Our regional fire and police services need a battery-powered six-rotor camera drone to survey incidents and carry small loads.
We buy by open tender, 150 aircraft a year. We already own the ground stations.

1. Opposite rotor axes are 980 mm apart, to suit the cradles in our vehicles.
2. It carries 3 kg besides the camera, at a take-off mass of 12 kg or less.
3. Without load or camera it hovers for 45 minutes, on no more than 900 W.
4. It runs on the packs we stock, one or more: 22.2 V, 16 Ah, 190 × 75 × 65 mm, 1.93 kg each. They are changed without tools.
5. For transport no piece is larger than 720 × 720 × 450 mm. It is made ready without tools, and can't be put together wrongly.
6. It holds our action camera (59 × 41 × 21 mm, 1/4-20 thread) steady, and turns it 50° to each side, 40° up and straight down. The picture stays level at 35° of bank.
7. Our load plates have four M3 holes at 100 × 50 mm and need 12 V, 3 A.
8. It works outdoors in rain, from -15 to 65 °C, the packs excepted.
9. It survives a landing at 1 m/s at full mass without lasting damage.
10. Control is on 2.4 GHz and video on 5.8 GHz.
11. A damaged rotor or landing leg can be replaced without opening the body.
12. We aim at €6,000 an aircraft, without packs and camera.
13. The maker is a metal and plastics workshop. It can drill and bond bought composite stock, but can't lay up or cure composites. Assembly is by hand.

**Design reasoning**

## What twelve kilograms ask of six rotors

At 12 kg each rotor lifts 12 × 9.81 / 6 = 19.6 N. I allow half as much again for gusts and manoeuvres, so the structure is sized for 30 N at each motor.

Neighbouring rotors on a 980 mm circle stand 490 mm apart. An 18 inch propeller leaves 33 mm between discs and a 19 inch one only 7 mm, so 18 inches it is.

The ideal hover power at 19.6 N is 137 W a rotor. At a propeller efficiency of 0.65 the shaft needs 211 W, which at 4,500 rpm is 0.45 N m. The 5208 motor is rated at 0.5 N m, with 0.8 N m at peak, and drives the propeller directly. It draws up to 30 A from a 40 A controller.

## Packs, frame and arms: the options

My first mass estimate is 8.2 kg with two packs and the camera. Adding up the pieces gives 8.5 kg and 0.2 kg of cables, so I work with 8.7 kg. Without the camera and its mount it is about 8.35 kg.

| Choice | Option | Result |
|---|---|---|
| Packs | one | about 32 minutes of hover: too short |
| | **two** | about 43 minutes; 11.7 kg with the load |
| | three | 13.6 kg with the load: too heavy |
| Frame | carbon shell | the shop can't cure it |
| | nylon shell alone | a 40 × 36 mm stub turns by 8,940 N mm × 85 / (1,000 MPa × 43,200 mm⁴) = 0.018 rad, so the rotor rises 5 mm |
| | **aluminium spars in a nylon shell** | the metal carries the arms, the shell keeps out rain |
| Transport | arms that fold down | the leads run unbroken through a hinge, so a damaged arm can't be changed without opening the body |
| | **arms that unplug** | a damaged arm is changed by hand, leads and all |

## Six spars between two plates

Each arm ends in a 6 mm spar of 7075 aluminium, milled as a truss. It is screwed between the battery tray and the belly plate, whose facing sides are 39 mm apart at the two side spars. There, 30 N × 418 mm / 39 mm makes a push and a pull of about 320 N in the plates. The four corner spars stand over the leg clamps, only 21 mm below the tray: 30 N × 409 mm / 21 mm = 584 N. In the spar's straight part, 30 N × 336 mm over a 26 mm lever puts 388 N into a 4 × 6 mm chord, or 16 MPa. Bending at the nodes comes on top.

The shell is 314 mm across, with a 2 mm wall. Injection moulding would need a tool for a hollow body with six stubs. At 150 a year the price aim rules that out, so the shell is rotationally moulded in PA6 and routed open.

## An arm that fits one way only

A socket is screwed to each spar and bonded into its stub. The arm's spigot enters 29 mm, and a captive collar on an M38 × 1.5 thread draws its flange against the socket. With 0.05 mm of play over about 27 mm the motor could move by 0.5 mm; the tightened collar takes that up.

A 2.5 mm key stands 11 mm proud of the flange. It lies on top of clockwise arms and underneath anticlockwise ones. A wrong arm held upright stops 11 mm short, before contacts or thread meet. Upside down it passes the key, but the plug's own key stops it about 6 mm short, before the contacts meet.

The tube is bought carbon, 25 × 23 mm and 206 mm long. At its root 30 N × 240 mm / 435 mm³ gives 17 MPa. It weighs 24 g; the same tube in aluminium would weigh 42 g.

The motor stands on an aluminium mount in the tube's end, so its thrust doesn't pass through the fairing round it, which is two ASA halves. At 900 of each a year, injection moulds suit the price aim.

## Legs that cushion the landing

The four legs are 10 × 2 mm tube of 7075, bent to a 250 mm radius. At 500 MPa a leg yields at 85.5 mm³ × 500 / 254 mm = 168 N. I estimate 4 mm of sag when standing, at 21 N a leg, so about 32 mm at yield. The legs then store 4 × ½ × 168 × 0.032 = 10.8 J. At 12 kg gravity uses 3.8 J of that, which leaves 7.0 J for the 6 J of 1 m/s. Tube of 9 × 2 mm would yield at 127 N after 36 mm and leave 9.1 − 4.2 = 4.9 J, enough for only 0.9 m/s.

## Camera in front, load behind

The gimbal hangs on four rubber dampers, 82 mm ahead of the centre. Three direct-drive motors give 0.05 N m each. About the roll axis the camera nearly balances the tilt motor: 78 g × 18 mm against 38 g × 31.5 mm, a difference of 0.002 N m. The brackets tip it the other way, to about 0.003 N m. The pan motor needs most, about 0.014 N m at 35° of bank, because the roll motor hangs 42.5 mm behind its axis. Nylon pins hold the gimbal if a damper lets go, and posts stop pan and tilt before their leads wind up.

The load hangs from four standoffs behind the gimbal's sweep.

## Materials and processes

| Pieces | Material | Process, and what it asks of the shape |
|---|---|---|
| Body | PA6 | rotational moulding; openings and stub ends are routed afterwards |
| Lid | ASA, 2 mm | vacuum forming; an open dome |
| Spars, leg clamps | aluminium 7075-T6 | milling; inside corners rounded for the cutter |
| Legs | aluminium 7075-T6 | tube bending; one radius |
| Tray, belly plate, cup covers, propeller caps | aluminium 6061-T6 | laser cutting; flat |
| Sockets, spigots, collars | aluminium 6061-T6 | turning from both ends |
| Motor mounts | aluminium 6061-T6 | turning, then milling |
| Skid fittings | aluminium 6061-T6 | milling |
| Damper plate | aluminium 5052-H32 | laser cutting; flat |
| Gimbal arms, cradle | aluminium 5052-H32 | laser cutting; one fold each |
| Cup halves | ASA | injection moulding; split in the arm plane, drafted |
| Hinge backing | stainless steel 304 | laser cutting, then tapping |
| Pack mats, belly gasket | foam | laser cutting; flat |
| Power board | FR4 | circuit board, made to our layout |
| Arm tubes, skids | carbon fibre | bought |

Motors, propellers, controllers, connectors, hinge, latch and the other electronics are also bought.

## Current, signals and the compass

Six motors at 30 A draw 180 A, which is what two 90 A pack connectors carry. The electronics add about 4 A, which exceeds that rating only while all six motors peak together. Each pack feeds the power board by 10 AWG leads, and each arm has a 60 A connector and 14 AWG leads inside stub and tube. The pack leads are twisted in pairs to keep their field from the compass under the lid. A separate converter supplies 12 V to gimbal, video and load, so a fault there leaves the flight controller's 5 V alone. Both aerials hang below the metal belly plate.

## Assembly and service

1. Spars enter through the 250 mm hatch; receptacles and sockets follow from outside.
2. Leg clamps and the finished belly plate are screwed on from below, then legs and skids are fitted.
3. Wiring, gimbal and tray follow. The sockets' epoxy cures only once both plates hold the spars in place.
4. Packs, lid, arms and propellers come last.

To change a leg, the skid is slid out of its two loosened fittings; two screws under the belly then free the leg. A damaged rotor leaves with its arm.

## Against the brief

| Need | Verdict |
|---|---|
| 1. Rotor axes | met: 980 mm |
| 2. Load and mass | met by sum: 3 kg at 11.7 kg |
| 3. Hover | power to be tested, as 0.54 is a guess: 477 W ideal / 0.54 = 883 W. Time missed by two minutes: 710 Wh × 0.9 / 883 W = 43 minutes. 45 minutes allow 852 W, so 8.35 kg × (1 − (852 / 883)^⅔) = 0.20 kg must come out, plus what the fuses add; a hover test must then show the 45 minutes. All this is without the gimbal; if it stays on, 8.62 kg take 926 W, over the limit, and 0.47 kg must come out |
| 4. Packs | met: two; quarter-turn latch, straps and plugs |
| 5. Transport | met: about 645 × 603 × 402 mm with the arms off; collars turn by hand, keys sort the arms |
| 6. Camera | met axis by axis: pan ±60°, tilt 45° up and 130° down, roll ±40°. Missed in one corner: turned 50° to one side in a 35° bank, a level picture reaches less than 20° up. Is that enough for the buyer? The bank alone takes 28° of tilt there, so 40° up would take 68° and more room in the gimbal. Steadiness to be tested |
| 7. Load plate | met: M3 at 100 × 50 mm, and 3 A at 12 V. Fuse and plugs are rated 5 A, as a fuse lasts at about 75%: 3.75 A here, but only 2.3 A with a 3 A fuse. Whether the 7 A converter blows that fuse soon enough in a short is to be checked |
| 8. Weather | to be tested in rain, at -15 and at 65 °C; O-rings, lid seal, gasket and drains are provided. How hot the enclosed electronics get at 65 °C, against their ratings, has to be worked out first |
| 9. Landing | not shown: the legs begin to yield at √(2 × 7.0 J / 12 kg) = 1.08 m/s, just 8% over the need, on an estimated sag and with all four landing at once. Uneven landings are to be worked out and tested; if legs stay bent, they need thicker tube |
| 10. Radio | met: 2.4 and 5.8 GHz |
| 11. Repair | met, from outside |
| 12. Price | not costed: quotes for 150 a year must settle it before release; the rotational mould, flat laser-cut plates, stock tube and moulded cups serve it |
| 13. Workshop | met: carbon is bought as tube and propellers |

I accept these weak spots:

- With 3 kg aboard, hover falls to about 26 minutes.
- The thin spars are soft sideways. I expect 18 to 21 Hz at the arms, to be tested.
- Nylon swells with damp and pushes on the sockets, so the shell is conditioned before it is trimmed and bonded.

Three more I don't accept:

- At its tightest the gimbal clears its own arm by about 0.6 mm. Two folds, each 0.3 mm off, use that up, so closer folds or a longer arm must be worked out.
- The open lid lies inside one rotor's disc; the motors must be disarmed first. If they are to be armed while it is open, the compass blocks that: in the open lid it lies upside down, and the earth's field, which in Europe points down with over 30 µT, seems to point up. The flight controller is set to refuse arming then. It checks this only on arming, so it never stops the motors in flight, but nor does it hold back motors that were left armed. Those it is set to disarm after ten seconds at idle on the ground; until then only the user's care protects, so a switch at the latch must disarm them at once on the ground. All three are to be tried without propellers.
- The main pack leads have no fuse, because a blown one could stop all six motors; a short could start a fire. Each pack needs its own, so that if one fuse fails by itself the other pack flies on, at 6 × 137 W / 0.54 / 22.2 V = 69 A in hover and 69 A × 1.5^1.5 = 127 A in gusts; the fuses' rating has to be worked out for that, and the 90 A plugs checked. A short is fed by both packs, and can still blow both fuses and stop the motors.

The model that follows has neither the fuses, the latch switch nor the saving in weight yet. To do next:

1. Work out the fuses' rating and holders, check the plugs, and draw the fuses in; release waits for them.
2. Work out where to save the weight; release waits for that too.
3. Ask the buyer about the camera's corner, and whether the gimbal stays on in the hover test; release waits for the answers.
4. Draw in the latch switch and settle the gimbal's folds, also before release.

design.py (build123d, millimetres) builds the pieces and their assembly, and ends with product, the parts list, where each made piece names the folder of its shop programs. Its other words: bodies: what moves as one, the first standing still; joins: how the copies of a body hold; joints: a tree, each at 0 in the pose drawn; stops: copies that meet at the end of a range; cables: drawn only; order: each copy with the way it comes from, and how far; show: about six seconds of the product at work; yearly: how many are made in a year; spec: the ratings, loads, sizes and flows of such a product; drives: what moves each axis; tools: tool points with their payload; balances: it walks, flies, swims or balances; tolerances: datums, sizes and fits that matter, by piece. Part 1 of 4:

FILE: design.py
"""Six-rotor camera aircraft with plug-in arms. The nose is +y, the floor z = 0."""
import functools
import math

from build123d import *


# ---- Layout
WHEELBASE = 980
ARMS = 6
ARM_Z = 308  # arm plane above the floor; heights on the body count from this plane
ARM_ANGLES = [360 / ARMS * k for k in range(ARMS)]
HANDS = [-1, 1] * (ARMS // 2)  # arm 1 turns clockwise
M2_CLEAR, M25_CLEAR, M3_CLEAR = 2.2, 2.7, 3.4
PLATE_T = 1.5

WALL = 2  # the shell takes up its outdoor damp before it is trimmed and bonded
BELLY_Z, RIM_Z, RIM_R, HATCH_D = -50, 55, 135, 250
BELT = [(90, BELLY_Z), (116, -46), (138, -34), (152, -16), (157, 6), (150, 34), (RIM_R, RIM_Z)]  # radius, height
RIM_SLOPE = 47
COUPLING_R, STUB_D, STUB_GAP, STUB_BLEND = 235, 40, 0.5, 16
STUB_END = COUPLING_R - STUB_GAP
STUB_BORE, STUB_BORE_L = STUB_D - 2 * WALL + 1, 85  # trimmed to length and bored through; a socket is bonded and screwed into it
STUB_SCREW_M, STUB_SCREW_L, STUB_SCREW_IN, STUB_SCREW_ANGLES = 2.5, 5, 10, (45, 135, 225, 315)
LEG_Y = 70
WELL_W, WELL_Z, WELL_R, WELL_LIP = 33, -37, 3, 6  # two wells across the belly take the leg clamps
FACET_SLOPE, FACET_SUNK, FACET_UP = 52, 0.6, 1.5  # the flat under the hinge
GROMMET_HOLE, GROMMET_BORE, GROMMET_D, GROMMET_LIP = 12, 8, 14, 2
TIE_BUNDLE, TIE_W, TIE_T, TIE_HEAD = 6, 2.5, 1, (5, 4.7, 3.6)  # a tie behind each belly grommet takes the pull off the plugs
BAY, DRAIN_D, DRAIN_Y = (164, 82, 14), 3, 96  # the opening that the belly plate shuts: length, width, corner; drains beyond the wells

SEAM = 1
LID_Z, LID_SHEET, LID_WALL, LID_SLOPE, LID_SKIRT = RIM_Z + SEAM, 2, 1.85, 38, 6  # the skirt is trimmed off
DOME = [(RIM_R - 1, LID_Z), (105, 73), (60, 88), (0, 94)]  # radius, height
FLAT_SLOPE, LID_OPEN = 35, 179.7  # flats under hinge and latch; the open lid lies on the collar of its arm
PUCK_D, PUCK_H = 56, 13  # satellite and compass puck under the crown
# The lid's edge lies on the seal's foot, and bends its lip down with under 2 N all round
SEAL_D, SEAL_W, SEAL_H, LIP_D, LIP_T, LIP_REACH, LIP_H = 252, 6.5, 1.1, 255, 0.4, 2, 2.6
HINGE_L, HINGE_W, HINGE_T, HINGE_K, HINGE_PIN = 20, 28, 1.4, 4, 1.6
HINGE_HOLE_X, HINGE_HOLE_Y, M2_SINK_D = 10.5, 6, 4.5
BACKING_SIZE = (6, 18, 2)  # a tapped strip behind each leaf of the hinge
# A quarter-turn latch in the lid's edge; inside, the ramp of its cam runs under the body's rim
LATCH_X, LATCH_D, LATCH_T, LATCH_OPEN, KNOB_D, KNOB_T, KNOB_RIDGE = 13, 12, 1.2, 90, 8, 1.2, (6.5, 2, 2.2)
LATCH_M, LATCH_PITCH, LATCH_GRIP, LATCH_NUT, STEM_D, STEM_FLATS, STEM_TAP = 7, 0.75, 7.2, (10, 2), 4, 3, 5  # M7 x 0.75 barrel and panel nut
LATCH_HOLE_D, CAM_W, CAM_T, CAM_REACH, CAM_RAMP = 7.2, 7, 1.5, 12, (5, 0.6)
STEM_END = 0.1 - LATCH_GRIP - CAM_T

TRAY_Z, TRAY_T, BELLY_PLATE_TOP = -13, 2, BELLY_Z - 2  # the belly gasket is squeezed by a third
BELLY_PLATE_Z = BELLY_PLATE_TOP - PLATE_T
SPAR_T, SPAR_FROM, SPAR_HALF, SPAR_BAR, SPAR_CORNER, SPAR_TAP = 6, 64, 15, 4, 2.6, 7.5
SPAR_KNEE, SPAR_TOP_KINK, SPAR_BOTTOM_KINK, SPAR_FOOT_Z = 116, 138, 154, WELL_Z + WALL + 1
FORK_FROM, FORK_GAP, FORK_SEAT, FORK_SEAT_L, FORK_SCREW = 186, 12.4, 14.6, 3.9, 10.5  # the fork holds the arm's receptacle, and takes the socket's two screws
TRAY_SCREW_R, CORNER_FOOT_R, SIDE_FOOT_R = (70.5, 108), (70.5, 91), (68, 77)
SLEEVE_SIZE = (3.2, 6, WALL + 2)  # sleeves through the wells' roofs keep the nylon out of the screwed joints: bore, outside, length
SLEEVE_HOLE, SLEEVE_GROMMET_D = 10, 12  # a soft grommet seals each sleeve
TRAY_CORNER_R, TRAY_R, TRAY_WING = 122, 114, (208, 132, 12)
TRAY_MIDDLE, TRAY_END_WINDOW = (112, 44, 16), [(25, 62), (43, 94)]
# The pack leads go down through slots that are open to the tray's edge, so the tray lifts out and leaves them whole; rubber trim lines the edges that they pass
LEAD_SLOT, LEAD_SLOT_X, TRIM_T, TRIM_LEG = (38, 20, 3), 103, 0.8, 2.5
BELLY_OUTLINE, BELLY_CORNER, BELLY_WINDOW, GASKET_EDGE, GASKET_W, GASKET_T = [(89, 38), (42, 101)], 12, (34, 18), 0.5, 5, 3
PLATE_DRAINS = [(-30, 36), (30, -36)]
PACK_L, PACK_W, PACK_H, PACK_GAP, PACK_EDGE, MAT_T = 190, 75, 65, 3, 6, 4
PACK_X, PACK_Z = (PACK_W + PACK_GAP) / 2, TRAY_Z + TRAY_T + MAT_T
PACK_BOOT_Y, PACK_BOOT_H = 82, 9
STRAP_W, STRAP_T, STRAP_Y, STRAP_SLOT = 20, 1.2, 40, (4, 24)
HEAD_ROOM_D, CLINCH_D = 8, 4.2  # a hole round an M3 head; the barrel of a self-clinching standoff

# ---- Electrics
BOARD_D, BOARD_T, BOARD_STANDOFF, BOARD_HOLE_R, BOARD_HOLE_D = 72, 2, 16, 31, 3.2
BOARD_HOLE_ANGLES = (30, 150, 210, 330)
BOARD_Z = BELLY_PLATE_Z + BOARD_STANDOFF
XT60_W, XT60_H, XT60_PITCH, XT60_PINS_R, XT60_FACE_R, XT60_NOSE, XT60_PLUG_L = 15.5, 8, 7.2, 19, 26.8, 7.6, 17  # Amass XT60
XT90_W, XT90_H, XT90_PITCH, XT90_SCREW_Y, XT90_FLANGE_T = 22, 11, 11, 16, 2.5  # Amass XT90
XT90_SHROUD, XT90_BACK, XT90_PLUG_L, PLUG_GRIP = 10, 9, 16, 0.04
XT90_X, XT90_Y, POST_L, POST_AF = 98, 26, 20, 5.5  # the posts give the leads room to bend under the socket
P_CLIP_BORE, P_CLIP_W, P_CLIP_T, P_CLIP_REACH, P_CLIP_ANGLE = 10, 8, 1.2, 11, 12  # a P-clip grips each pair of pack leads
CLIP_POST_L, CLIP_POST_STUD = 10, 6  # its post takes the place of one of the board's screws
MAIN_PAD_HOLE, TAP_PAD_HOLE, XT60_PIN_HOLE = 4.4, 1.5, 2.7
MAIN_PAD_X, MAIN_PAD_Y, TAP_PAD_X, TAP_PAD_Y = 9, 5.5, 3, 31  # solder pads of the pack leads and of the two converters' leads
TAPE_SIZE, THERMAL_TAPE_SIZE = (22, 18, 2), (27, 22, 0.5)
CLIP_PAD, CABLE_CLIP_Z, CABLE_CLIP_BORE, CABLE_CLIP_AT = 10, 2.6, 2.2, (-100, 9)
BOX_SIZE, IMU_SIZE, MODULE_SIZE, GIMBAL_BOX_SIZE = (40, 28, 13), (30, 26, 13), (30, 22, 10), (44, 22, 8)
BOX_X, BOX_Y, MODULE_X = 57, 23, 72  # four units stand on the belly plate, two on the rear well
PLUG_SIZES = {"Signal": (6, 4, 3, 4), "Supply": (10.2, 5.2, 5, 7), "Phase": (13.3, 5.2, 5, 7), "Aerial": (3.6, 3.6, 3, 4), "Load": (6, 5.6, 6, 4)}  # width, height, length in and out of the socket

# ---- Arm coupling; lengths count outward from the socket's shoulder
COUPLING_M, COUPLING_PITCH, COUPLING_TURNS = 38, 1.5, 5  # M38 x 1.5
SOCKET_IN, SOCKET_NOSE, SOCKET_BORE, SOCKET_END_T = 22.5, 12, 27, 2.5
SOCKET_TAIL_D, SOCKET_LAND, SOCKET_WAIST, SOCKET_BOND = 30, 14, (-6.5, -2.5), 0.1  # the land for the stub's screws; the waist takes the spare adhesive
SPIGOT_L, SPIGOT_PLAY, SPIGOT_BORE, FLANGE_D, FLANGE_T = 29, 0.05, 22, 36, 3  # a running fit, near H8/f7 once anodised
PLUG_L, PLUG_BORE, PLUG_LAND_D, PLUG_LAND_W = 30, 20.5, 17, 7  # the spigot's end in the tube, and the land for its screws
SEAL_BORE, SEAL_CORD, SEAL_AT, GROOVE_D, GROOVE_W = 24, 1.5, 7, 24.6, 2  # O-ring 24 x 1.5
BRAKE_BORE, BRAKE_AT, BRAKE_GROOVE_D, BRAKE_GROOVE_W = 36, 2.3, 36.1, 2.2  # an O-ring 36 x 1.5 keeps the collar from shaking loose
# The key lies on top of a clockwise arm and under an anticlockwise one. It stops a wrong arm 11 short, where neither thread nor contacts meet
KEY_D, KEY_L, KEY_R, KEY_SEAT_D, KEY_HOLE_D, KEY_HOLE_L = 2.5, 14, 15.75, 2.53, 2.7, 12
COLLAR_D, COLLAR_L, COLLAR_EDGE = 42, 17, 1.2
THREAD_FROM = 5  # before its thread the collar has a plain skirt for the O-ring
# The receptacle floats by 0.3; its nose and keyway find the plug's shroud before the contacts meet
CONTACT_D, CONTACT_PITCH, CONTACT_L, SIGNAL_D, SIGNAL_AT = 3.5, 6, 5, 1, 4.3
NOSE_D, NOSE_L, NOSE_PLAY, NOSE_KEY, FLOAT, EAR_D, EAR_T, BACK_D, BACK_L = 14, 9, 0.1, (2, 1.2), 0.3, 20, 2, 11.6, 7
SHROUD_RIM, ARM_PLUG_L, PLUG_SCREW_AT, PLUG_SCREW_L = 0.8, 14, -7, 4
NOSE_HOLE_D = NOSE_D + 2 * FLOAT
TUBE_D, TUBE_WALL, TUBE_SCREW_M, TUBE_SCREW_AT = 25, 1, 2.5, 28  # stock carbon tube
TUBE_FROM = SOCKET_NOSE + FLANGE_T
TUBE_PLUG_D, PLUG_END = TUBE_D - 2 * TUBE_WALL - 0.15, TUBE_FROM + PLUG_L
SLEEVE_D, SPIGOT_D, SPIGOT_TIP = STUB_BORE - 2 * SOCKET_BOND, SOCKET_BORE - SPIGOT_PLAY, SOCKET_NOSE - SPIGOT_L
COLLAR_BORE, SKIRT_D, RELIEF_D = TUBE_D + 0.6, COUPLING_M + 0.6, COUPLING_M + 0.2

CUP_D, CUP_FOOT, CUP_TOP, CUP_MOUTH = 80, -18, 20, 64
CUP_CORNER, CUP_SIDE_R, CUP_LIP_R, CUP_BLEND = 15, 43, 2.5, 5
CUP_WALL, CUP_BORE, CUP_PEG_HOLE, CUP_PEG_Y, CUP_DRAFT = 1.5, TUBE_D + 0.2, 5.4, 6.3, 1  # the heads of the mount's screws peg the neck
CUP_RIB, CUP_RIB_UP, CUP_RIB_PLAY, CUP_RIB_ANGLES = (1.4, 1.1), 2, 0.1, (30, 120, 240, 330)  # ribs in the lower half stand up and place the upper
CUP_FLARE = [(58, 27.1, 27.1), (54, 27.5, 27.5), (50, 28, 27.9), (46, 29, 28.3), (42, 30.8, 28.7), (38, 34, 29.1), (34.5, 38.5, 29.5), (31, 45, 29.8)]  # from the axis, width, height
CUP_WINDOW, CUP_VENT_D, CUP_VENT_R, CUP_VENT_ANGLES = (44, 26, 6), 7, 29, range(-120, 121, 30)  # underneath
COVER_D, COVER_SCREW_Y = 50, 19  # the speed controller's heat sink, in the open air under the cup
INSERT_D, INSERT_L, BOSS_D, BOSS_H = 4, 4, 7.5, 5  # M3 heat-set inserts for the cover
COVER_DRAIN, COVER_DRAIN_X = (22, 6), 17.5  # rain leaves by a slot under each row of plugs
ESC_SIZE, ESC_SOCKET_Z = (28, 24, 10), 6  # its plugs stand above the cup's floor

# ---- Motor mount: a plug in the tube with a tongue under the motor; lengths count from the motor's axis
TUBE_END, MOUNT_PLUG_L, MOUNT_RIM, MOUNT_END, MOUNT_T, MOUNT_BORE, MOUNT_EYE = -34, 20, 2, 14, 4, 17, 11
CHEEK_END, CHEEK_DEEP, CHANNEL_W, CHANNEL_FROM = -15, 8, 14, -43  # the leads run between two cheeks
MOUNT_SCREW_AT, MOUNT_SCREW_ANGLES = -47, (30, -30)  # from underneath; the heads stand in holes of the cup's neck
TUBE_L = WHEELBASE / 2 + TUBE_END - COUPLING_R - TUBE_FROM

# ---- Motor, a 5208 outrunner; heights count from its foot, which lies in the arm plane
MOTOR_H, MOTOR_D, BELL_RIM_TOP, BELL_WINDOWS = 22, 60, 19.5, 6
FOOT_D, FOOT_T, FOOT_PCD, HUB_D, SHAFT_D = 40, 4, 25, 17, 5  # four M3 on a 25 circle
STATOR_D, STATOR_Z, STATOR_STACK, STATOR_SLOTS, COIL_OVER, STATOR_YOKE_D, AIR_GAP = 52, 7.5, 8, 24, 2, 29, 0.3
BELL_FROM, BELL_UNDER, BELL_SEAT_D, PROP_Z = 5.5, 18, 19, 26  # the boss that carries the propeller
WINDOW_IN, WINDOW_OUT, WINDOW_SPREAD, WINDOW_R = 16, 23, 16, 3.2

# ---- Propeller, 18 x 5.5 inch
PILOT_D, PILOT_L, PILOT_PLAY, PROP_SCREW_X, PROP_SCREW_CLEAR = 4, 4, 0.02, 6, 3.2  # 4 mm pilot and two M3 at 12 mm centres
SHAFT_TOP, PROP_SCREWS = PROP_Z + PILOT_L, [(PROP_SCREW_X, 0), (-PROP_SCREW_X, 0)]
PROP_HUB_D, PROP_HUB_T, PROP_BORE, PROP_PARTING, PROP_DRAFT = 24, 4.5, 4.02, 1.5, 2
BLADE_LAND, CAP_D, CAP_T = 0.8, 19, 2
BLADE = [  # radius, leading edge, trailing edge, height of the trailing edge, pitch angle, thickness
    (7, 8, -8, 0.4, 0, 3.7), (14, 10.5, -10.5, 0.3, 2, 3.7), (25, 11.5, -13, -1.5, 10, 3.6), (42, 14, -20, -4.5, 17, 3.5),
    (62, 16.5, -26.5, -5.7, 17.5, 3.2), (85, 17.5, -28, -4.2, 14.7, 2.9), (120, 17, -25, -1.2, 10.5, 2.5), (160, 14.5, -20, 1.6, 7.9, 2.1),
    (195, 11.5, -15.5, 3.8, 6.5, 1.7), (217, 9, -12, 5.2, 5.9, 1.5), (228.5, 5, -9, 6.2, 5.6, 1.3)]
BLADE_NOSE = 0.35  # height of the leading edge, as a share of the thickness
PROP_ANGLES = [86, 92, 90, 92, 90, 89]

SKID_D, SKID_WALL, SKID_L, SKID_CAP_L, SKID_CAP_END, SKID_CAP_GRIP = 10, 1, 600, 8, 1.5, 0.3  # a plug shuts each end flush
FITTING_W = 14
SKID_Z = FITTING_W / 2
# One clamp in each well takes a left and a right leg; a cross screw and a pinch screw, both from below, free a leg
CLAMP_L, CLAMP_W, CLAMP_WAIST, CLAMP_H, CLAMP_BLEND, CLAMP_CORNER, CLAMP_EYE = 120, 26, 16, 14, 5.5, 2, 15
CLAMP_EARS, PINCH_X, PINCH_Y, SLIT, SLIT_SAW_D = [(-9, 9), (41, 50), (31, CLAMP_L / 2)], 55, -8.5, 1, 40  # ears: in the middle, outer, inner
LEG_D, LEG_WALL, LEG_FROM, LEG_ROOT, LEG_R, LEG_BEND, LEG_SCREW_AT = 10, 2, 20, 42, 250, 84, 6
LEG_Z = BELLY_PLATE_TOP + CLAMP_H / 2
FITTING_H, FITTING_L, FITTING_SEAT, FITTING_SCREWS, LEG_HOLE_D = 28, 14, 10.5, (20, 7.5), 3.2  # from the skid's axis; one screw goes through the leg, one pinches the skid
FITTING_FOOT, FITTING_CORNER, SKID_LEAD_IN = 6.65, 3.5, 0.4
SKID_SEAT_D, FITTING_SOCKET_D = SKID_D, LEG_D + 0.2  # the seat is reamed to the skid's size, so the jaws grip the skid before they meet the leg
LEG_SOCKET_D, CLAMP_SLIT_IN = LEG_D + 0.05, 4  # the clamp's bores are reamed for precision-drawn tube, 10 +-0.03; its saw runs so far into them
LEG_DROP = (ARM_Z + LEG_Z - LEG_R * (1 - math.cos(math.radians(LEG_BEND))) - SKID_Z) / math.sin(math.radians(LEG_BEND))
LEG_TAIL = LEG_DROP - FITTING_SEAT
SKID_X = LEG_FROM + LEG_ROOT + LEG_R * math.sin(math.radians(LEG_BEND)) + LEG_DROP * math.cos(math.radians(LEG_BEND))
LOAD_X, LOAD_PITCH, LOAD_Y, LOAD_STANDOFF = 50, 50, -25, 10  # four M3 standoffs at 100 x 50 take other loads, behind the gimbal's sweep

# ---- Gimbal and what hangs under the tail
GIMBAL_Y, GIMBAL_PAN, GIMBAL_ROLL = 82, 20, 23
PAN_REACH, ROLL_REACH, TILT_RANGE = 60, 40, [-130, 45]
DAMPER_D, DAMPER_H, DAMPER_NECK, DAMPER_HEAD_D, DAMPER_HEAD_T, DAMPER_X, DAMPER_Y, DAMPER_RIM = 12, 9, 6, 8.5, 1.5, 20, 26, 7
# An anti-drop pin is pressed into the top of each damper, and hangs clear of its foot; its washer catches the gimbal if the damper lets go
DAMPER_BORE, PIN_GRIP, PIN_D, PIN_GROOVE_D, PIN_HEAD_T, PIN_TIP, PIN_SLACK = 3.6, 0.1, 2.6, 2, 1, 2.5, 2
DAMPER_HUB_D, DAMPER_BLEND, GIMBAL_BOX_Y = 28, 4, 22  # between the plate's arms a key reaches the front legs' cross screws
GIMBAL_MOTOR_D, GIMBAL_MOTOR_H, GIMBAL_MOTOR_FOOT, GIMBAL_MOTOR_BORE, GIMBAL_PCD, GIMBAL_TAP = 28, 13, 4, 6, 16, 3.6
YOKE_T, YOKE_W, YOKE_BEND_R, YOKE_CABLE_AT = 2, 24, 2, 12
# A post beside the pan motor and one beside the tilt motor stop the next arm past its range, so the unpowered gimbal can't wind up its leads
STOP_R, STOP_L, STOP_EAR_D, TILT_STOP_ANGLE = 18.5, GIMBAL_MOTOR_H + YOKE_T, 10, 45
BUSH_D, BUSH_PLAY, BUSH_BORE, BUSH_FLANGE_D, BUSH_FLANGE_T = 7, 0.2, 5.6, 9, 0.8
CAMERA_SIZE, CAMERA_X, LENS_D, LENS_L, LENS_AT = (59, 21, 41), -18, 22, 7, (-14, 6)
TRIPOD_M, TRIPOD_PITCH, TRIPOD_L, TRIPOD_SCREW_L, TRIPOD_CLEAR, TRIPOD_SLOT = 6.35, 1.27, 7, 6.35, 6.6, 10  # ISO 1222 tripod screw, 1/4-20 UNC, in a slot for balancing
USB_SIZE, USB_PLUG_SIZE, USB_Z = (6.9, 1.9, 5), (11, 9, 7), 11  # micro-USB B, and the moulding of an angled plug
GYRO_SIZE, GYRO_X = (8, 16, 4), 16.5
CRADLE_X, PAN_ARM_H, ROLL_ARM_REACH = 25, 44, 36
CRADLE_DROP = CAMERA_SIZE[2] / 2 + YOKE_T
ROLL_ARM_L = CRADLE_X + GIMBAL_MOTOR_H + YOKE_T
PAN_ARM_L = ROLL_ARM_REACH + GIMBAL_MOTOR_H + YOKE_T
DAMPER_L = DAMPER_H + PLATE_T + YOKE_T + 2 * DAMPER_HEAD_T
DAMPER_PLATE_Z = BELLY_PLATE_Z - DAMPER_H - YOKE_T
CAMERA_Z = DAMPER_PLATE_Z - GIMBAL_MOTOR_H - PAN_ARM_H
LAMP_D, LAMP_H, LAMP_AT = 16, 22, (14, -88)
PAYLOAD_PLUG_D, PAYLOAD_PLUG_L, PAYLOAD_PLUG_AT, PAYLOAD_PLUG_LEAN = 12, 38, (-17, -LEG_Y, -68), 24
AERIAL_D, AERIAL_L, AERIAL_LEAD, AERIAL_CLIP_Y = 4, 28, 20, -79
AERIALS = [((-25, -86), 2), ((37, -86), 20)]  # video and control: where the lead turns down behind its clip, lean

UP = (Align.CENTER, Align.CENTER, Align.MIN)
DOWN = (Align.CENTER, Align.CENTER, Align.MAX)


def polar(r, angle):
    return r * math.cos(math.radians(angle)), r * math.sin(math.radians(angle))


def four(x, y):
    return [(x, y), (-x, y), (-x, -y), (x, -y)]


def turned(*corners):
    """A solid of revolution about z through the corners (diameter, z)."""
    with BuildPart() as piece:
        with BuildSketch(Plane.XZ):
            Polygon(*[(d / 2, z) for d, z in corners], align=None)
        revolve(axis=Axis.Z)
    return piece.part


def groove(d, ends):
    """What a grooving tool takes off, down to that diameter."""
    return turned((d, ends[0]), (2 * d, ends[0]), (2 * d, ends[1]), (d, ends[1]))


def inset_points(points, directions, inset, count=13):
    """Points that lie inset to the left of the spline through the given ones."""
    curve = Edge.make_spline([Vector(p) for p in points], [Vector(d) for d in directions])
    return [tuple(curve @ (i / (count - 1)) + (curve % (i / (count - 1))).rotate(Axis.Z, 90) * inset)[:2] for i in range(count)]


BELT_ENDS = [(1, 0), polar(1, 180 - RIM_SLOPE)]
DOME_ENDS = [polar(1, 180 - LID_SLOPE), (-1, 0)]
# On a flat, x runs up the slope and z out of the shell. The hinge's two flats lie half a knuckle under its pin.
HINGE_FACET = Pos(-RIM_R, 0, RIM_Z) * Rot(0, -FACET_SLOPE, 0) * Pos(FACET_UP, 0, -FACET_SUNK)
HINGE_FLAT = HINGE_FACET * Pos(0, 0, HINGE_K / 2) * Rot(0, FACET_SLOPE - FLAT_SLOPE, 0) * Pos(0, 0, -HINGE_K / 2)
LATCH_FLAT = Rot(0, 0, 180) * HINGE_FLAT * Pos(LATCH_X, 0)
LEAF_SEATS = [HINGE_FLAT * Pos(HINGE_HOLE_X, 0), HINGE_FACET * Pos(-HINGE_HOLE_X, 0)]
LEAF_HOLES = [Pos(0, y) for y in (HINGE_HOLE_Y, -HINGE_HOLE_Y)]
LID_FASTENERS, BODY_FASTENERS = ([seat * hole for hole in LEAF_HOLES] for seat in LEAF_SEATS)
COUPLINGS = [Rot(0, 0, a) * Pos(COUPLING_R, 0, 0) * Rot(0, 90, 0) for a in ARM_ANGLES]  # z along the arm, -x up
STUB_MOUTHS = [coupling * Pos(0, 0, -STUB_GAP) for coupling in COUPLINGS]
STUB_SCREWS = [Rot(0, 0, a) * Pos(STUB_D / 2, 0, -STUB_SCREW_IN) * Rot(0, 90, 0) for a in STUB_SCREW_ANGLES]
STUB_HOLES = [coupling * at for coupling in COUPLINGS for at in STUB_SCREWS]
BOARD_HOLES = [polar(BOARD_HOLE_R, a) for a in BOARD_HOLE_ANGLES]
GROMMETS, DRAINS = [(0, LEG_Y), (0, -LEG_Y)], [(0, DRAIN_Y), (0, -DRAIN_Y)]
SIDE_ANGLES, CORNER_ANGLES = ARM_ANGLES[::3], [a for a in ARM_ANGLES if a % 180]
TRAY_SCREWS = [polar(r, a) for a in ARM_ANGLES for r in TRAY_SCREW_R]
FRAME_SCREWS = [polar(r, a) for a in CORNER_ANGLES for r in CORNER_FOOT_R]
FOOT_SCREWS = [polar(r, a) for a in SIDE_ANGLES for r in SIDE_FOOT_R]
CROSS_SCREWS, PINCH_SCREWS = four(LEG_FROM + LEG_SCREW_AT, LEG_Y), four(PINCH_X, LEG_Y + PINCH_Y)
POSTS = [(side * XT90_X, side * XT90_Y + y) for side in (1, -1) for y in (XT90_SCREW_Y, -XT90_SCREW_Y)]
LOAD_POINTS = [(x, LOAD_Y + y) for x, y in four(LOAD_X, LOAD_PITCH / 2)]
DAMPERS = four(DAMPER_X, DAMPER_Y)
GIMBAL_POINTS = [(x, GIMBAL_Y + y) for x, y in DAMPERS]
GIMBAL_HOLES = [polar(GIMBAL_PCD / 2, a) for a in (45, 135, 225, 315)]
PAN_STOP, TILT_STOP = polar(STOP_R, math.degrees(math.atan2(DAMPER_Y, DAMPER_X))), polar(STOP_R, TILT_STOP_ANGLE)  # on an arm of the damper plate; on an ear of the roll arm
FOOT_HOLES = [polar(FOOT_PCD / 2, a) for a in (45, 135, 225, 315)]
COVER_SCREWS, CUP_VENTS = [(0, COVER_SCREW_Y), (0, -COVER_SCREW_Y)], [polar(CUP_VENT_R, a) for a in CUP_VENT_ANGLES]
ALONG_ARM = Rot(0, 90, 0)  # z along the arm, -x up
MOUNT_SCREWS = [Rot(0, 0, a) * Pos(TUBE_D / 2, 0, MOUNT_SCREW_AT) * Rot(0, 90, 0) for a in MOUNT_SCREW_ANGLES]
USB = Pos(CAMERA_SIZE[0] / 2, 0, USB_Z) * Rot(0, 90, 0)  # on the camera
PLUG_SCREW = Pos(0, SPIGOT_D / 2, PLUG_SCREW_AT) * Rot(-90, 0, 0)


# ==== Body and lid

@functools.cache
def hull(inset=0):
    """The closed saucer with its six stubs; with the wall as inset, the room inside it."""
    belt = inset_points(BELT, BELT_ENDS, inset)
    with BuildPart() as saucer:
        with BuildSketch(Plane.YZ):
            with BuildLine():
                Spline(*belt, tangents=BELT_ENDS)
                Polyline(belt[-1], (0, belt[-1][1]), (0, belt[0][1]), belt[0])
            make_face()
        revolve(axis=Axis.Z)
        if inset:
            split(bisect_by=Plane.XY.offset(RIM_Z - inset), keep=Keep.BOTTOM)
        for angle in ARM_ANGLES:
            with BuildSketch(Plane.YZ.rotated((0, 0, angle)).offset(RIM_R - STUB_D)):
                Circle(STUB_D / 2 - inset)
            extrude(amount=STUB_END - inset - RIM_R + STUB_D)
        fillet(saucer.edges().filter_by(GeomType.BSPLINE).filter_by(lambda edge: STUB_D / 2 < edge.bounding_box().size.Z < STUB_D + 1), STUB_BLEND + inset)
        with BuildSketch(Plane.YZ) as wells:
            with Locations((0, BELLY_Z + inset - 0.2)):
                Rectangle(4 * RIM_R, WELL_W, align=(Align.CENTER, Align.MAX))
            with Locations((LEG_Y, WELL_Z + inset), (-LEG_Y, WELL_Z + inset)):
                Rectangle(WELL_W + 2 * inset, WELL_W, align=(Align.CENTER, Align.MAX))
            fillet(wells.vertices().group_by(Axis.Y)[-2].filter_by(lambda corner: abs(corner.X) < RIM_R), WELL_LIP - inset)
            fillet(wells.vertices().group_by(Axis.Y)[-1], WELL_R + inset)
        extrude(amount=RIM_R + STUB_BLEND, both=True, mode=Mode.SUBTRACT)
        with Locations(HINGE_FACET * Pos(0, 0, -inset)):
            Box(3 * HINGE_L, 3 * HINGE_L, WALL, align=UP, mode=Mode.SUBTRACT)
    return saucer.part


def make_body():
    with BuildPart() as body:
        add(hull())
        add(hull(WALL), mode=Mode.SUBTRACT)
        with Locations((0, 0, RIM_Z)):
            Cylinder(HATCH_D / 2, 4 * WALL, mode=Mode.SUBTRACT)
        with Locations(*STUB_MOUTHS):
            Hole(STUB_BORE / 2, STUB_BORE_L)
        with Locations(*STUB_HOLES):
            Hole(M25_CLEAR / 2, 2 * WALL)
        with Locations(*BODY_FASTENERS):
            Hole(M2_CLEAR / 2, 2 * WALL)
        with BuildSketch(Plane.XY.offset(BELLY_Z)):
            RectangleRounded(*BAY)
            with Locations(*DRAINS):
                Circle(DRAIN_D / 2)
        extrude(amount=1.5 * WALL, both=True, mode=Mode.SUBTRACT)
        with Locations(*[(x, y, WELL_Z) for x, y in FRAME_SCREWS]):
            Hole(SLEEVE_HOLE / 2, 2 * WALL)
        with Locations(*[(x, y, WELL_Z) for x, y in GROMMETS]):
            Hole(GROMMET_HOLE / 2, 2 * WALL)
    return body.part


@functools.cache
def dome(inset=0):
    """The solid dome with its skirt and its two flats; with the wall as inset, the room under it."""
    crown, hem_z = inset_points(DOME, DOME_ENDS, inset), LID_Z - LID_SKIRT
    hem = (crown[0][0] + (crown[0][1] - hem_z) / math.tan(math.radians(LID_SLOPE)), hem_z)
    with BuildPart() as solid:
        with BuildSketch(Plane.YZ):
            with BuildLine():
                Spline(*crown, tangents=DOME_ENDS)
                Polyline(crown[-1], (0, hem_z), hem, crown[0])
            make_face()
        revolve(axis=Axis.Z)
        with Locations(*[flat * Pos(0, 0, -inset) for flat in (HINGE_FLAT, LATCH_FLAT)]):
            Box(4 * HINGE_L, 4 * HINGE_L, LID_SHEET, align=UP, mode=Mode.SUBTRACT)
    return solid.part


def make_lid():
    with BuildPart() as lid:
        add(dome())
        add(dome(LID_WALL), mode=Mode.SUBTRACT)
        split(bisect_by=Plane.XY.offset(LID_Z))
        with Locations(*LID_FASTENERS):
            Hole(M2_CLEAR / 2, 2 * LID_SHEET)
        with Locations(LATCH_FLAT):
            Hole(LATCH_HOLE_D / 2, 2 * LID_SHEET)
    return lid.part


def make_hinge_backing():
    with BuildPart() as strip:
        with BuildSketch():
            RectangleRounded(*BACKING_SIZE[:2], 2)
        extrude(amount=BACKING_SIZE[2])
        with Locations(*LEAF_HOLES):
            Hole(2 / 2)
    return strip.part


# ==== Frame

def truss_windows(bays):
    """A window in each bay, whose corners lie on the middle lines of the bars."""
    with BuildSketch() as windows:
        for corners in bays:
            with BuildSketch(mode=Mode.PRIVATE) as window:
                Polygon(*corners, align=None)
                offset(amount=-SPAR_BAR / 2, kind=Kind.INTERSECTION)
                fillet(window.vertices(), SPAR_CORNER)
            add(window.sketch)
    return windows.sketch


def spar_outline(foot, bays):
    """x runs out along the arm, y up. The foot is the lower edge as far as the knee; bays are the windows over it."""
    end, chord, node = COUPLING_R - SOCKET_IN, SPAR_HALF - SPAR_BAR / 2, TRAY_SCREW_R[1] + SPAR_BAR / 2
    knee, heel = (node, TRAY_Z - SPAR_BAR / 2), (node, foot[-1][1] + SPAR_BAR / 2)
    top, bottom, fork = (SPAR_TOP_KINK + 1, chord), (SPAR_BOTTOM_KINK - 1, -chord), FORK_FROM - SPAR_BAR / 2
    with BuildSketch() as outline:
        Polygon((SPAR_FROM, TRAY_Z), *foot, (SPAR_BOTTOM_KINK, -SPAR_HALF), (end, -SPAR_HALF), (end, SPAR_HALF), (SPAR_TOP_KINK, SPAR_HALF), (SPAR_KNEE, TRAY_Z), align=None)
        fillet(outline.vertices().filter_by(lambda corner: SPAR_FROM < corner.X < end and corner.Y > BELLY_PLATE_TOP), SPAR_CORNER)
        add(truss_windows([*bays, [knee, heel, (foot[-1][0] - 1, heel[1]), bottom], [(SPAR_KNEE + 1, knee[1]), bottom, top], [top, bottom, (fork, chord)],
                           [bottom, (fork, -chord), (fork, chord)]]), mode=Mode.SUBTRACT)
        with Locations((end, 0)):
            RectangleRounded(2 * (end - FORK_FROM), FORK_GAP, SPAR_CORNER, mode=Mode.SUBTRACT)
            RectangleRounded(2 * FORK_SEAT_L, FORK_SEAT + FLOAT, SPAR_CORNER, mode=Mode.SUBTRACT)
    return outline.sketch


def spar_screws(foot_z, radii):
    """Places of the tapped holes in a spar's edges: the tray's, the foot's and the socket's."""
    return [*[Location((r, TRAY_Z, 0), (-90, 0, 0)) for r in TRAY_SCREW_R], *[Location((r, foot_z, 0), (90, 0, 0)) for r in radii],
            *[Location((COUPLING_R - SOCKET_IN, y, 0), (0, 90, 0)) for y in (FORK_SCREW, -FORK_SCREW)]]


def spar(outline, screws):
    with BuildPart() as piece:
        extrude(outline, amount=SPAR_T / 2, both=True)
        with Locations(*screws):
            Hole(3 / 2, SPAR_TAP)
    return piece.part


def corner_spar_outline():
    """Its foot stands on two sleeves, over a leg clamp."""
    inner, outer, top, bottom = CORNER_FOOT_R[0] + SPAR_BAR / 2, CORNER_FOOT_R[1] - SPAR_BAR / 2, TRAY_Z - SPAR_BAR / 2, SPAR_FOOT_Z + SPAR_BAR / 2
    return spar_outline([(SPAR_FROM, SPAR_FOOT_Z), (SPAR_KNEE + 4, SPAR_FOOT_Z)], [[(inner, top), (inner, bottom), (outer, bottom), (outer, top)]])


def side_spar_outline():
    """Its foot stands on the belly plate."""
    toe, over_floor, top = SIDE_FOOT_R[1] + SPAR_BAR, BELLY_Z + 2 * WALL, TRAY_Z - SPAR_BAR / 2
    inner, outer, ankle = TRAY_SCREW_R[0] + SPAR_BAR / 2, TRAY_SCREW_R[1] - SPAR_BAR / 2, over_floor + 1
    foot = [(SPAR_FROM, BELLY_PLATE_TOP), (toe, BELLY_PLATE_TOP), (toe, over_floor), (SPAR_KNEE + 4, SPAR_FOOT_Z - 2)]
    return spar_outline(foot, [[(inner, top), (inner, ankle), (outer, top)], [(outer, top), (inner, ankle), (outer, SPAR_FOOT_Z - SPAR_BAR / 2)]])


CORNER_SPAR_SCREWS, SIDE_SPAR_SCREWS = spar_screws(SPAR_FOOT_Z, CORNER_FOOT_R), spar_screws(BELLY_PLATE_TOP, SIDE_FOOT_R)


def make_corner_spar():
    return spar(corner_spar_outline(), CORNER_SPAR_SCREWS)


def make_side_spar():
    return spar(side_spar_outline(), SIDE_SPAR_SCREWS)


def tray_outline():
    (near_x, near_y), (far_x, far_y) = TRAY_END_WINDOW
    edge = PACK_X + PACK_W / 2 - 0.5
    with BuildSketch() as outline:
        RegularPolygon(TRAY_CORNER_R, ARMS)
        Circle(TRAY_R, mode=Mode.INTERSECT)
        RectangleRounded(*TRAY_WING)
        RectangleRounded(*TRAY_MIDDLE, mode=Mode.SUBTRACT)
        with BuildSketch(mode=Mode.SUBTRACT) as windows:
            with PolarLocations(0, 2):
                Polygon((near_x, near_y), (far_x, far_y), (-far_x, far_y), (-near_x, near_y), align=None)
            fillet(windows.vertices(), 4)
        with Locations((LEAD_SLOT_X, XT90_Y), (-LEAD_SLOT_X, -XT90_Y)):
            RectangleRounded(*LEAD_SLOT, mode=Mode.SUBTRACT)
        with GridLocations(edge + STRAP_SLOT[0] / 2, 2 * STRAP_Y, 3, 2):
            RectangleRounded(*STRAP_SLOT, 1.5, mode=Mode.SUBTRACT)
    return outline.sketch


def make_tray():
    with BuildPart() as tray:
        with BuildSketch():
            add(tray_outline())
            with Locations(*TRAY_SCREWS, *POSTS):
                Circle(M3_CLEAR / 2, mode=Mode.SUBTRACT)
        extrude(amount=TRAY_T)
    return tray.part


def make_pack_mat():
    """It is stuck under a pack, and keeps the tray's screw heads from the cells."""
    with BuildPart() as mat:
        with BuildSketch():
            RectangleRounded(PACK_W - 2 * PACK_EDGE, PACK_L - 2 * PACK_EDGE, 4)
        extrude(amount=MAT_T)
    return mat.part


def make_belly_plate():
    """It shuts the floor, carries the gimbal, and is the heat sink of the units that stand on it."""
    (side_x, side_y), (end_x, end_y) = BELLY_OUTLINE
    with BuildPart() as plate:
        with BuildSketch() as outline:
            Polygon(*[(way * x, way * y) for way in (1, -1) for x, y in ((side_x, side_y), (end_x, end_y), (-end_x, end_y), (-side_x, side_y))], align=None)
            fillet(outline.vertices(), BELLY_CORNER)
            with Locations((0, GIMBAL_Y)):  # the tongue that carries the gimbal
                RectangleRounded(2 * (DAMPER_X + DAMPER_RIM), 2 * (DAMPER_Y + DAMPER_RIM), DAMPER_RIM)
            fillet(outline.vertices().filter_by_position(Axis.Y, end_y - 0.1, end_y + 0.1).sort_by_distance((0, end_y, 0))[:2], DAMPER_BLEND)
            with Locations(*GROMMETS):
                SlotOverall(*BELLY_WINDOW, mode=Mode.SUBTRACT)
            for places, d in ((FRAME_SCREWS + FOOT_SCREWS + CROSS_SCREWS, M3_CLEAR), (PINCH_SCREWS, HEAD_ROOM_D), (BOARD_HOLES + LOAD_POINTS, CLINCH_D),
                              (GIMBAL_POINTS, DAMPER_NECK), (PLATE_DRAINS, DRAIN_D)):
                with Locations(*places):
                    Circle(d / 2, mode=Mode.SUBTRACT)
        extrude(amount=PLATE_T)
    return plate.part


def make_belly_gasket():
    length, width, corner = BAY
    with BuildPart() as gasket:
        with BuildSketch():
            for rim, mode in ((GASKET_EDGE + GASKET_W, Mode.ADD), (GASKET_EDGE, Mode.SUBTRACT)):
                RectangleRounded(length + 2 * rim, width + 2 * rim, corner + rim, mode=mode)
        extrude(amount=GASKET_T)
    return gasket.part


def make_power_board():
    with BuildPart() as board:
        with BuildSketch():
            Circle(BOARD_D / 2)
            with PolarLocations(XT60_FACE_R + BOARD_D / 4, ARMS):
                RectangleRounded(BOARD_D / 2, XT60_W + 2.5, 1, mode=Mode.SUBTRACT)
            with Locations(*BOARD_HOLES):
                Circle(BOARD_HOLE_D / 2, mode=Mode.SUBTRACT)
            with Locations(*four(MAIN_PAD_X, MAIN_PAD_Y)):
                Circle(MAIN_PAD_HOLE / 2, mode=Mode.SUBTRACT)
            with Locations(*four(TAP_PAD_X, TAP_PAD_Y)):
                Circle(TAP_PAD_HOLE / 2, mode=Mode.SUBTRACT)
            with PolarLocations(XT60_PINS_R, ARMS):
                with GridLocations(0, XT60_PITCH, 1, 2):
                    Circle(XT60_PIN_HOLE / 2, mode=Mode.SUBTRACT)
        extrude(amount=BOARD_T)
    return board.part


# ==== Arm

# Turned outlines are corners (diameter, z), each listed from the end that it is cut from; a groove is (diameter, (from, to)).
SOCKET_GROOVES = [(SOCKET_TAIL_D, SOCKET_WAIST), (BRAKE_GROOVE_D, (BRAKE_AT - BRAKE_GROOVE_W / 2, BRAKE_AT + BRAKE_GROOVE_W / 2))]
SOCKET_SLEEVE = [(SOCKET_TAIL_D - 1, -SOCKET_IN), (SOCKET_TAIL_D, 0.5 - SOCKET_IN), (SOCKET_TAIL_D, -SOCKET_LAND), (SLEEVE_D - 2, -SOCKET_LAND), (SLEEVE_D, 1 - SOCKET_LAND),
                 (SLEEVE_D, 0), (COUPLING_M, 0)]
SOCKET_THREAD = [(COUPLING_M - 2, SOCKET_NOSE), (COUPLING_M, SOCKET_NOSE - 1)]
SOCKET_HOLLOW = [(SOCKET_BORE + 1, SOCKET_NOSE), (SOCKET_BORE, SOCKET_NOSE - 1), (SOCKET_BORE, SOCKET_END_T - SOCKET_IN),
                 (NOSE_HOLE_D, SOCKET_END_T - SOCKET_IN), (NOSE_HOLE_D, -SOCKET_IN)]
SOCKET_SCREWS = [(FORK_SCREW, 0), (-FORK_SCREW, 0)]


def make_socket():
    with BuildPart() as socket:
        add(turned(*SOCKET_SLEEVE, *SOCKET_THREAD[::-1], *SOCKET_HOLLOW))
        add([groove(*cut) for cut in SOCKET_GROOVES], mode=Mode.SUBTRACT)
        with Locations(*STUB_SCREWS):
            Hole(STUB_SCREW_M / 2, (STUB_D - SOCKET_BORE) / 2 + 1)
        with Locations((-KEY_R, 0, SOCKET_NOSE)):
            Hole(KEY_HOLE_D / 2, KEY_HOLE_L)
        with Locations(*[(x, y, -SOCKET_IN) for x, y in SOCKET_SCREWS]):
            Hole(M3_CLEAR / 2, 2 * SOCKET_END_T)
    return socket.part


SPIGOT_PILOT = [(SPIGOT_D - 2, SPIGOT_TIP), (SPIGOT_D, SPIGOT_TIP + 1), (SPIGOT_D, SOCKET_NOSE), (FLANGE_D, SOCKET_NOSE)]
SPIGOT_PLUG = [(TUBE_PLUG_D - 1, PLUG_END), (TUBE_PLUG_D, PLUG_END - 0.5), (TUBE_PLUG_D, TUBE_FROM), (FLANGE_D, TUBE_FROM)]
SPIGOT_HOLLOW = [(SPIGOT_BORE + 0.6, SPIGOT_TIP), (SPIGOT_BORE, SPIGOT_TIP + 0.3), (SPIGOT_BORE, SOCKET_NOSE - 1), (PLUG_BORE, SOCKET_NOSE),
                 (PLUG_BORE, TUBE_SCREW_AT - PLUG_LAND_W / 2 - 2), (PLUG_LAND_D, TUBE_SCREW_AT - PLUG_LAND_W / 2)]
PLUG_HOLLOW = [(PLUG_BORE, PLUG_END), (PLUG_BORE, TUBE_SCREW_AT + PLUG_LAND_W / 2 + 2), (PLUG_LAND_D, TUBE_SCREW_AT + PLUG_LAND_W / 2)]
SEAL_GROOVE = GROOVE_D, (SEAL_AT - GROOVE_W / 2, SEAL_AT + GROOVE_W / 2)


def make_spigot():
    with BuildPart() as spigot:
        add(turned(*SPIGOT_PILOT, *SPIGOT_PLUG[::-1], *PLUG_HOLLOW, *SPIGOT_HOLLOW[::-1]))
        add(groove(*SEAL_GROOVE), mode=Mode.SUBTRACT)
        with Locations(Location((0, 0, TUBE_SCREW_AT), (90, 0, 0))):
            Hole(TUBE_SCREW_M / 2, TUBE_D)
        with Locations((-KEY_R, 0, TUBE_FROM)):
            Hole(KEY_SEAT_D / 2, FLANGE_T + 1)
        with Locations(PLUG_SCREW):
            Hole(3 / 2, PLUG_SCREW_L)
    return spigot.part


COLLAR_RIM = [(COLLAR_D - 0.8, 0), (COLLAR_D, 0.4)]
COLLAR_MOUTH = [(SKIRT_D + 1, 0), (SKIRT_D, 1), (SKIRT_D, THREAD_FROM - 0.3)]
COLLAR_BACK = [(COLLAR_D - 2 * COLLAR_EDGE, COLLAR_L), (COLLAR_D, COLLAR_L - COLLAR_EDGE)]


def make_collar():
    return turned(*COLLAR_RIM, *COLLAR_BACK[::-1], (COLLAR_BORE, COLLAR_L), (COLLAR_BORE, TUBE_FROM), (RELIEF_D, TUBE_FROM), (RELIEF_D, SOCKET_NOSE),
                  (COUPLING_M, SOCKET_NOSE), (COUPLING_M, THREAD_FROM), *COLLAR_MOUTH[::-1])


def make_arm_tube():
    """A length of stock tube, drilled in the bonding jig."""
    with BuildPart() as tube:
        with BuildSketch():
            Circle(TUBE_D / 2)
            Circle(TUBE_D / 2 - TUBE_WALL, mode=Mode.SUBTRACT)
        extrude(amount=TUBE_L)
        with Locations(Location((0, 0, TUBE_SCREW_AT - TUBE_FROM), (90, 0, 0))):
            Hole(M25_CLEAR / 2, TUBE_D)
        with Locations(*[Pos(0, 0, TUBE_L - TUBE_END) * at for at in MOUNT_SCREWS]):
            Hole(M25_CLEAR / 2, 2 * TUBE_WALL)
    return tube.part


MOUNT_FROM, MOUNT_FLOOR = TUBE_END - MOUNT_PLUG_L, TUBE_END - 1
MOUNT_PLUG = [(TUBE_PLUG_D - 1, MOUNT_FROM), (TUBE_PLUG_D, MOUNT_FROM + 0.5), (TUBE_PLUG_D, TUBE_END), (TUBE_D, TUBE_END)]
MOUNT_HOLES = [Location((0, y, z), (0, -90, 0)) for z, y in FOOT_HOLES]

def make_motor_mount():
    """z runs out along the arm and -x up; the motor stands on the plane x = 0."""
    beyond = (Align.MIN, Align.CENTER, Align.MIN)
    with BuildPart() as mount:
        add(turned(*MOUNT_PLUG, (TUBE_D, MOUNT_END), (0, MOUNT_END), (0, MOUNT_FLOOR), (MOUNT_BORE, MOUNT_FLOOR), (MOUNT_BORE, MOUNT_FROM)))
        for x, z in ((-TUBE_D, TUBE_END + MOUNT_RIM), (CHEEK_DEEP, TUBE_END + MOUNT_RIM), (MOUNT_T, CHEEK_END)):
            with Locations((x, 0, z)):
                Box(TUBE_D, 2 * TUBE_D, 2 * TUBE_D, align=beyond, mode=Mode.SUBTRACT)
        with BuildSketch(Plane.YZ.offset(MOUNT_T)):
            SlotOverall(-2 * CHANNEL_FROM, CHANNEL_W, rotation=90)
        extrude(amount=TUBE_D, mode=Mode.SUBTRACT)
        with Locations(*MOUNT_HOLES):
            Hole(M3_CLEAR / 2, TUBE_D)
        with Locations(Rot(0, -90, 0)):
            Hole(MOUNT_EYE / 2, TUBE_D)
        with Locations(*MOUNT_SCREWS):
            Hole(TUBE_SCREW_M / 2, TUBE_D / 4)
    return mount.part


@functools.cache
def pod(inset=0):
    """The closed cup with its neck; with the wall as inset, the room inside it."""
    r, top, floor = CUP_D / 2 - inset, CUP_TOP - inset, CUP_FOOT + inset
    lip, flare = (CUP_D / 2 - CUP_SIDE_R + math.sqrt((CUP_SIDE_R - inset) ** 2 - top ** 2), top), CUP_FLARE[2:] if inset else CUP_FLARE
    with BuildPart() as solid:
        with BuildSketch(Plane.XZ):
            with BuildLine():
                Polyline(lip, (0, top), (0, floor), (CUP_D / 2 - CUP_CORNER, floor))
                Spline(*[(CUP_D / 2 - CUP_CORNER + polar(CUP_CORNER - inset, a)[0], polar(-floor, a)[1]) for a in range(-90, 1, 15)], tangents=[(1, 0), (0, 1)])
                TangentArc((r, 0), lip, tangent=(0, 1))
            make_face()
        revolve(axis=Axis.Z)
        fillet(solid.edges().group_by(Axis.Z)[-1], CUP_LIP_R - inset)
        for reach, wide, high in flare:
            with BuildSketch(Plane.YZ.offset(-reach)):
                Ellipse(wide / 2 - inset * math.sqrt(wide / high), high / 2 - inset)
        loft()
        fillet(solid.edges().filter_by(lambda edge: 1 - flare[0][0] < edge.bounding_box().min.X and edge.bounding_box().max.X < -CUP_MOUTH / 2 + inset), CUP_BLEND + inset)
    return solid.part


def cup_rib():
    """It grows out of the lower half's wall, on the x axis."""
    deep, thick = CUP_RIB
    with BuildPart() as rib:
        for reach, amount, taper in ((deep + CUP_WALL, CUP_FOOT, -CUP_DRAFT / 2), (deep, CUP_RIB_UP, 2 * CUP_DRAFT)):
            with BuildSketch():
                with Locations((CUP_D / 2 - CUP_WALL - CUP_RIB_PLAY - deep, 0)):
                    Rectangle(reach, thick, align=(Align.MIN, Align.CENTER))
            extrude(amount=amount, taper=taper)
        add(pod(CUP_WALL / 2), mode=Mode.INTERSECT)
    return rib.part


def cup_half(keep):
    with BuildPart() as half:
        add(pod())
        add(pod(CUP_WALL), mode=Mode.SUBTRACT)
        with Locations(ALONG_ARM * Pos(0, 0, -CUP_MOUTH / 3)):
            Cylinder(CUP_BORE / 2, CUP_D, align=DOWN, mode=Mode.SUBTRACT)
        split(bisect_by=Plane.XY, keep=keep)
    return half.part


def make_cup_top():
    with BuildPart() as top:
        add(cup_half(Keep.TOP))
        with Locations((0, 0, CUP_TOP)):
            Hole(CUP_MOUTH / 2, 2 * CUP_WALL)
    return top.part


def make_motor_cup():
    """The lower half. Window, vents and holes widen upward, with the core."""
    with BuildPart() as cup:
        add([cup_half(Keep.BOTTOM), *[Rot(0, 0, a) * cup_rib() for a in CUP_RIB_ANGLES]])
        with BuildSketch(Plane.XY.offset(CUP_FOOT + CUP_WALL / 2)):
            with Locations(*COVER_SCREWS):
                Circle(BOSS_D / 2)
        extrude(amount=BOSS_H - CUP_WALL / 2, taper=CUP_DRAFT)
        fillet(cup.edges().filter_by_position(Axis.Z, CUP_FOOT + CUP_WALL - 0.01, CUP_FOOT + CUP_WALL + 0.01).filter_by(lambda edge: edge.length < 4 * BOSS_D), CUP_WALL / 3)
        with BuildSketch(Plane.XY.offset(CUP_FOOT)):
            RectangleRounded(*CUP_WINDOW)
            with Locations(*CUP_VENTS):
                Circle(CUP_VENT_D / 2)
            with Locations((MOUNT_SCREW_AT, CUP_PEG_Y), (MOUNT_SCREW_AT, -CUP_PEG_Y)):
                Circle(CUP_PEG_HOLE / 2)
        extrude(amount=-CUP_FOOT - CUP_WALL, taper=-CUP_DRAFT, mode=Mode.SUBTRACT)
        with Locations(*[(x, y, CUP_FOOT + BOSS_H) for x, y in COVER_SCREWS]):
            Hole(INSERT_D / 2, BOSS_H)
    return cup.part


def make_cup_cover():
    with BuildPart() as cover:
        with BuildSketch():
            Circle(COVER_D / 2)
            with Locations(*COVER_SCREWS):
                Circle(M3_CLEAR / 2, mode=Mode.SUBTRACT)
            with Locations((COVER_DRAIN_X, 0), (-COVER_DRAIN_X, 0)):
                SlotOverall(*COVER_DRAIN, rotation=90, mode=Mode.SUBTRACT)
        extrude(amount=PLATE_T)
    return cover.part


# ==== Motor and propeller

def make_motor_stator():
    yoke_r, tip_r = STATOR_YOKE_D / 2, STATOR_D / 2 - 1.2
    with BuildPart() as stator:
        Cylinder(FOOT_D / 2, FOOT_T, align=UP)
        Cylinder(HUB_D / 2, STATOR_Z + STATOR_STACK + COIL_OVER, align=UP)
        with BuildSketch(Plane.XY.offset(STATOR_Z)):  # laminations
            Circle(STATOR_D / 2)
            with PolarLocations(yoke_r + STATOR_D / 4, STATOR_SLOTS, 180 / STATOR_SLOTS):
                Rectangle(STATOR_D / 2, 0.6, mode=Mode.SUBTRACT)
        extrude(amount=STATOR_STACK)
        with BuildSketch(Plane.XY.offset(STATOR_Z - COIL_OVER)):  # coils
            with PolarLocations(0, STATOR_SLOTS):
                Polygon((yoke_r + 1, -1.5), (tip_r, -2.7), (tip_r, 2.7), (yoke_r + 1, 1.5), align=None)
        extrude(amount=STATOR_STACK + 2 * COIL_OVER)
        Hole(SHAFT_D / 2 + 0.03)
        with Locations(*FOOT_HOLES):
            Hole(3 / 2, FOOT_T + 1)
    return stator.part


def make_motor_bell():
    inside, pilot, collar = STATOR_D + 2 * AIR_GAP, PILOT_D - PILOT_PLAY, STATOR_Z + STATOR_STACK + COIL_OVER + 0.05
    with BuildPart() as bell:
        add(turned((0, 0.5), (SHAFT_D, 0.5), (SHAFT_D, collar), (1.5 * SHAFT_D, collar), (1.5 * SHAFT_D, BELL_UNDER), (inside, BELL_UNDER), (inside, BELL_FROM), (MOTOR_D, BELL_FROM),
                   (MOTOR_D, BELL_RIM_TOP), (BELL_SEAT_D, MOTOR_H), (BELL_SEAT_D, PROP_Z), (pilot, PROP_Z), (pilot, SHAFT_TOP - 0.4), (pilot - 0.8, SHAFT_TOP), (0, SHAFT_TOP)))
        with BuildSketch(Plane.XY.offset(BELL_UNDER)):
            with PolarLocations(0, BELL_WINDOWS):
                Polygon(polar(WINDOW_IN, -WINDOW_SPREAD / 2), polar(WINDOW_OUT, -WINDOW_SPREAD), polar(WINDOW_OUT, WINDOW_SPREAD), polar(WINDOW_IN, WINDOW_SPREAD / 2), align=None)
            offset(amount=WINDOW_R)
        extrude(amount=MOTOR_H, mode=Mode.SUBTRACT)
        with Locations(*[(x, y, PROP_Z) for x, y in PROP_SCREWS]):
            Hole(3 / 2, PROP_Z - BELL_UNDER)
    return bell.part


def blade_point(row, along, height):
    """A point of a blade section: along the chord from the trailing edge (0 to 1), and above the flat underside."""
    r, lead, trail, z, pitch, _ = row
    return Vector(r, trail + along * (lead - trail), z + along * (lead - trail) * math.tan(math.radians(pitch)) + height)


def blade():
    """One blade along +x, its leading edge toward +y."""
    with BuildPart() as lofted:
        sections = []
        for row in BLADE:
            t = row[-1]
            back = [(0, BLADE_LAND), (0.3, 0.4 * BLADE_LAND + 0.55 * t), (0.65, t), (0.9, 0.8 * t), (1, BLADE_NOSE * t)]
            belly = [(1, BLADE_NOSE * t), (0.93, 0.06 * t), (0.75, 0), (0.4, 0), (0, 0)]
            with BuildLine(mode=Mode.PRIVATE) as section:
                Spline(*[blade_point(row, *p) for p in back])
                Spline(*[blade_point(row, *p) for p in belly])
                Line(blade_point(row, 0, 0), blade_point(row, 0, BLADE_LAND))
            sections.append(Face(section.wire()))
        loft(sections)
    return lofted.part


def propeller(hand):
    """hand 1 turns anticlockwise from above, -1 clockwise."""
    with BuildPart() as prop:
        with BuildSketch(Plane.XY.offset(PROP_PARTING)) as waist:
            Circle(PROP_HUB_D / 2)
        extrude(waist.sketch, amount=PROP_HUB_T - PROP_PARTING, taper=PROP_DRAFT)
        extrude(waist.sketch, amount=-PROP_PARTING, taper=PROP_DRAFT)
        with PolarLocations(0, 2):
            add(blade())
        Hole(PROP_BORE / 2, 2 * PROP_HUB_T)
        with Locations(*PROP_SCREWS):
            Hole(PROP_SCREW_CLEAR / 2, 2 * PROP_HUB_T)
        if hand < 0:
            mirror(about=Plane.XZ, mode=Mode.REPLACE)
    return prop.part


def make_propeller_ccw():
    return propeller(1)


def make_propeller_cw():
    return propeller(-1)


def make_propeller_cap():
    with BuildPart() as cap:
        with BuildSketch():
            Circle(CAP_D / 2)
            with Locations(*PROP_SCREWS):
                Circle(PROP_SCREW_CLEAR / 2, mode=Mode.SUBTRACT)
        extrude(amount=CAP_T)
    return cap.part


# ==== Landing gear

def make_leg():
    """It lies flat: x runs out from the clamp, y up."""
    end = Vector(LEG_ROOT, -LEG_R) + Vector(polar(LEG_R, 90 - LEG_BEND))
    hole = end + Vector(polar(LEG_DROP - FITTING_SCREWS[0], -LEG_BEND))
    with BuildPart() as leg:
        with BuildLine() as path:
            Line((0, 0), (LEG_ROOT, 0))
            RadiusArc((LEG_ROOT, 0), end, LEG_R)
            Line(end, end + Vector(polar(LEG_TAIL, -LEG_BEND)))
        with BuildSketch(Plane.YZ):
            Circle(LEG_D / 2)
            Circle(LEG_D / 2 - LEG_WALL, mode=Mode.SUBTRACT)
        sweep(path=path.wire())
        with Locations(Pos(hole) * Rot(0, 0, -LEG_BEND) * Rot(90, 0, 0), Pos(LEG_SCREW_AT, 0) * Rot(90, 0, 0)):
            Hole(LEG_HOLE_D / 2, LEG_D)
    return leg.part
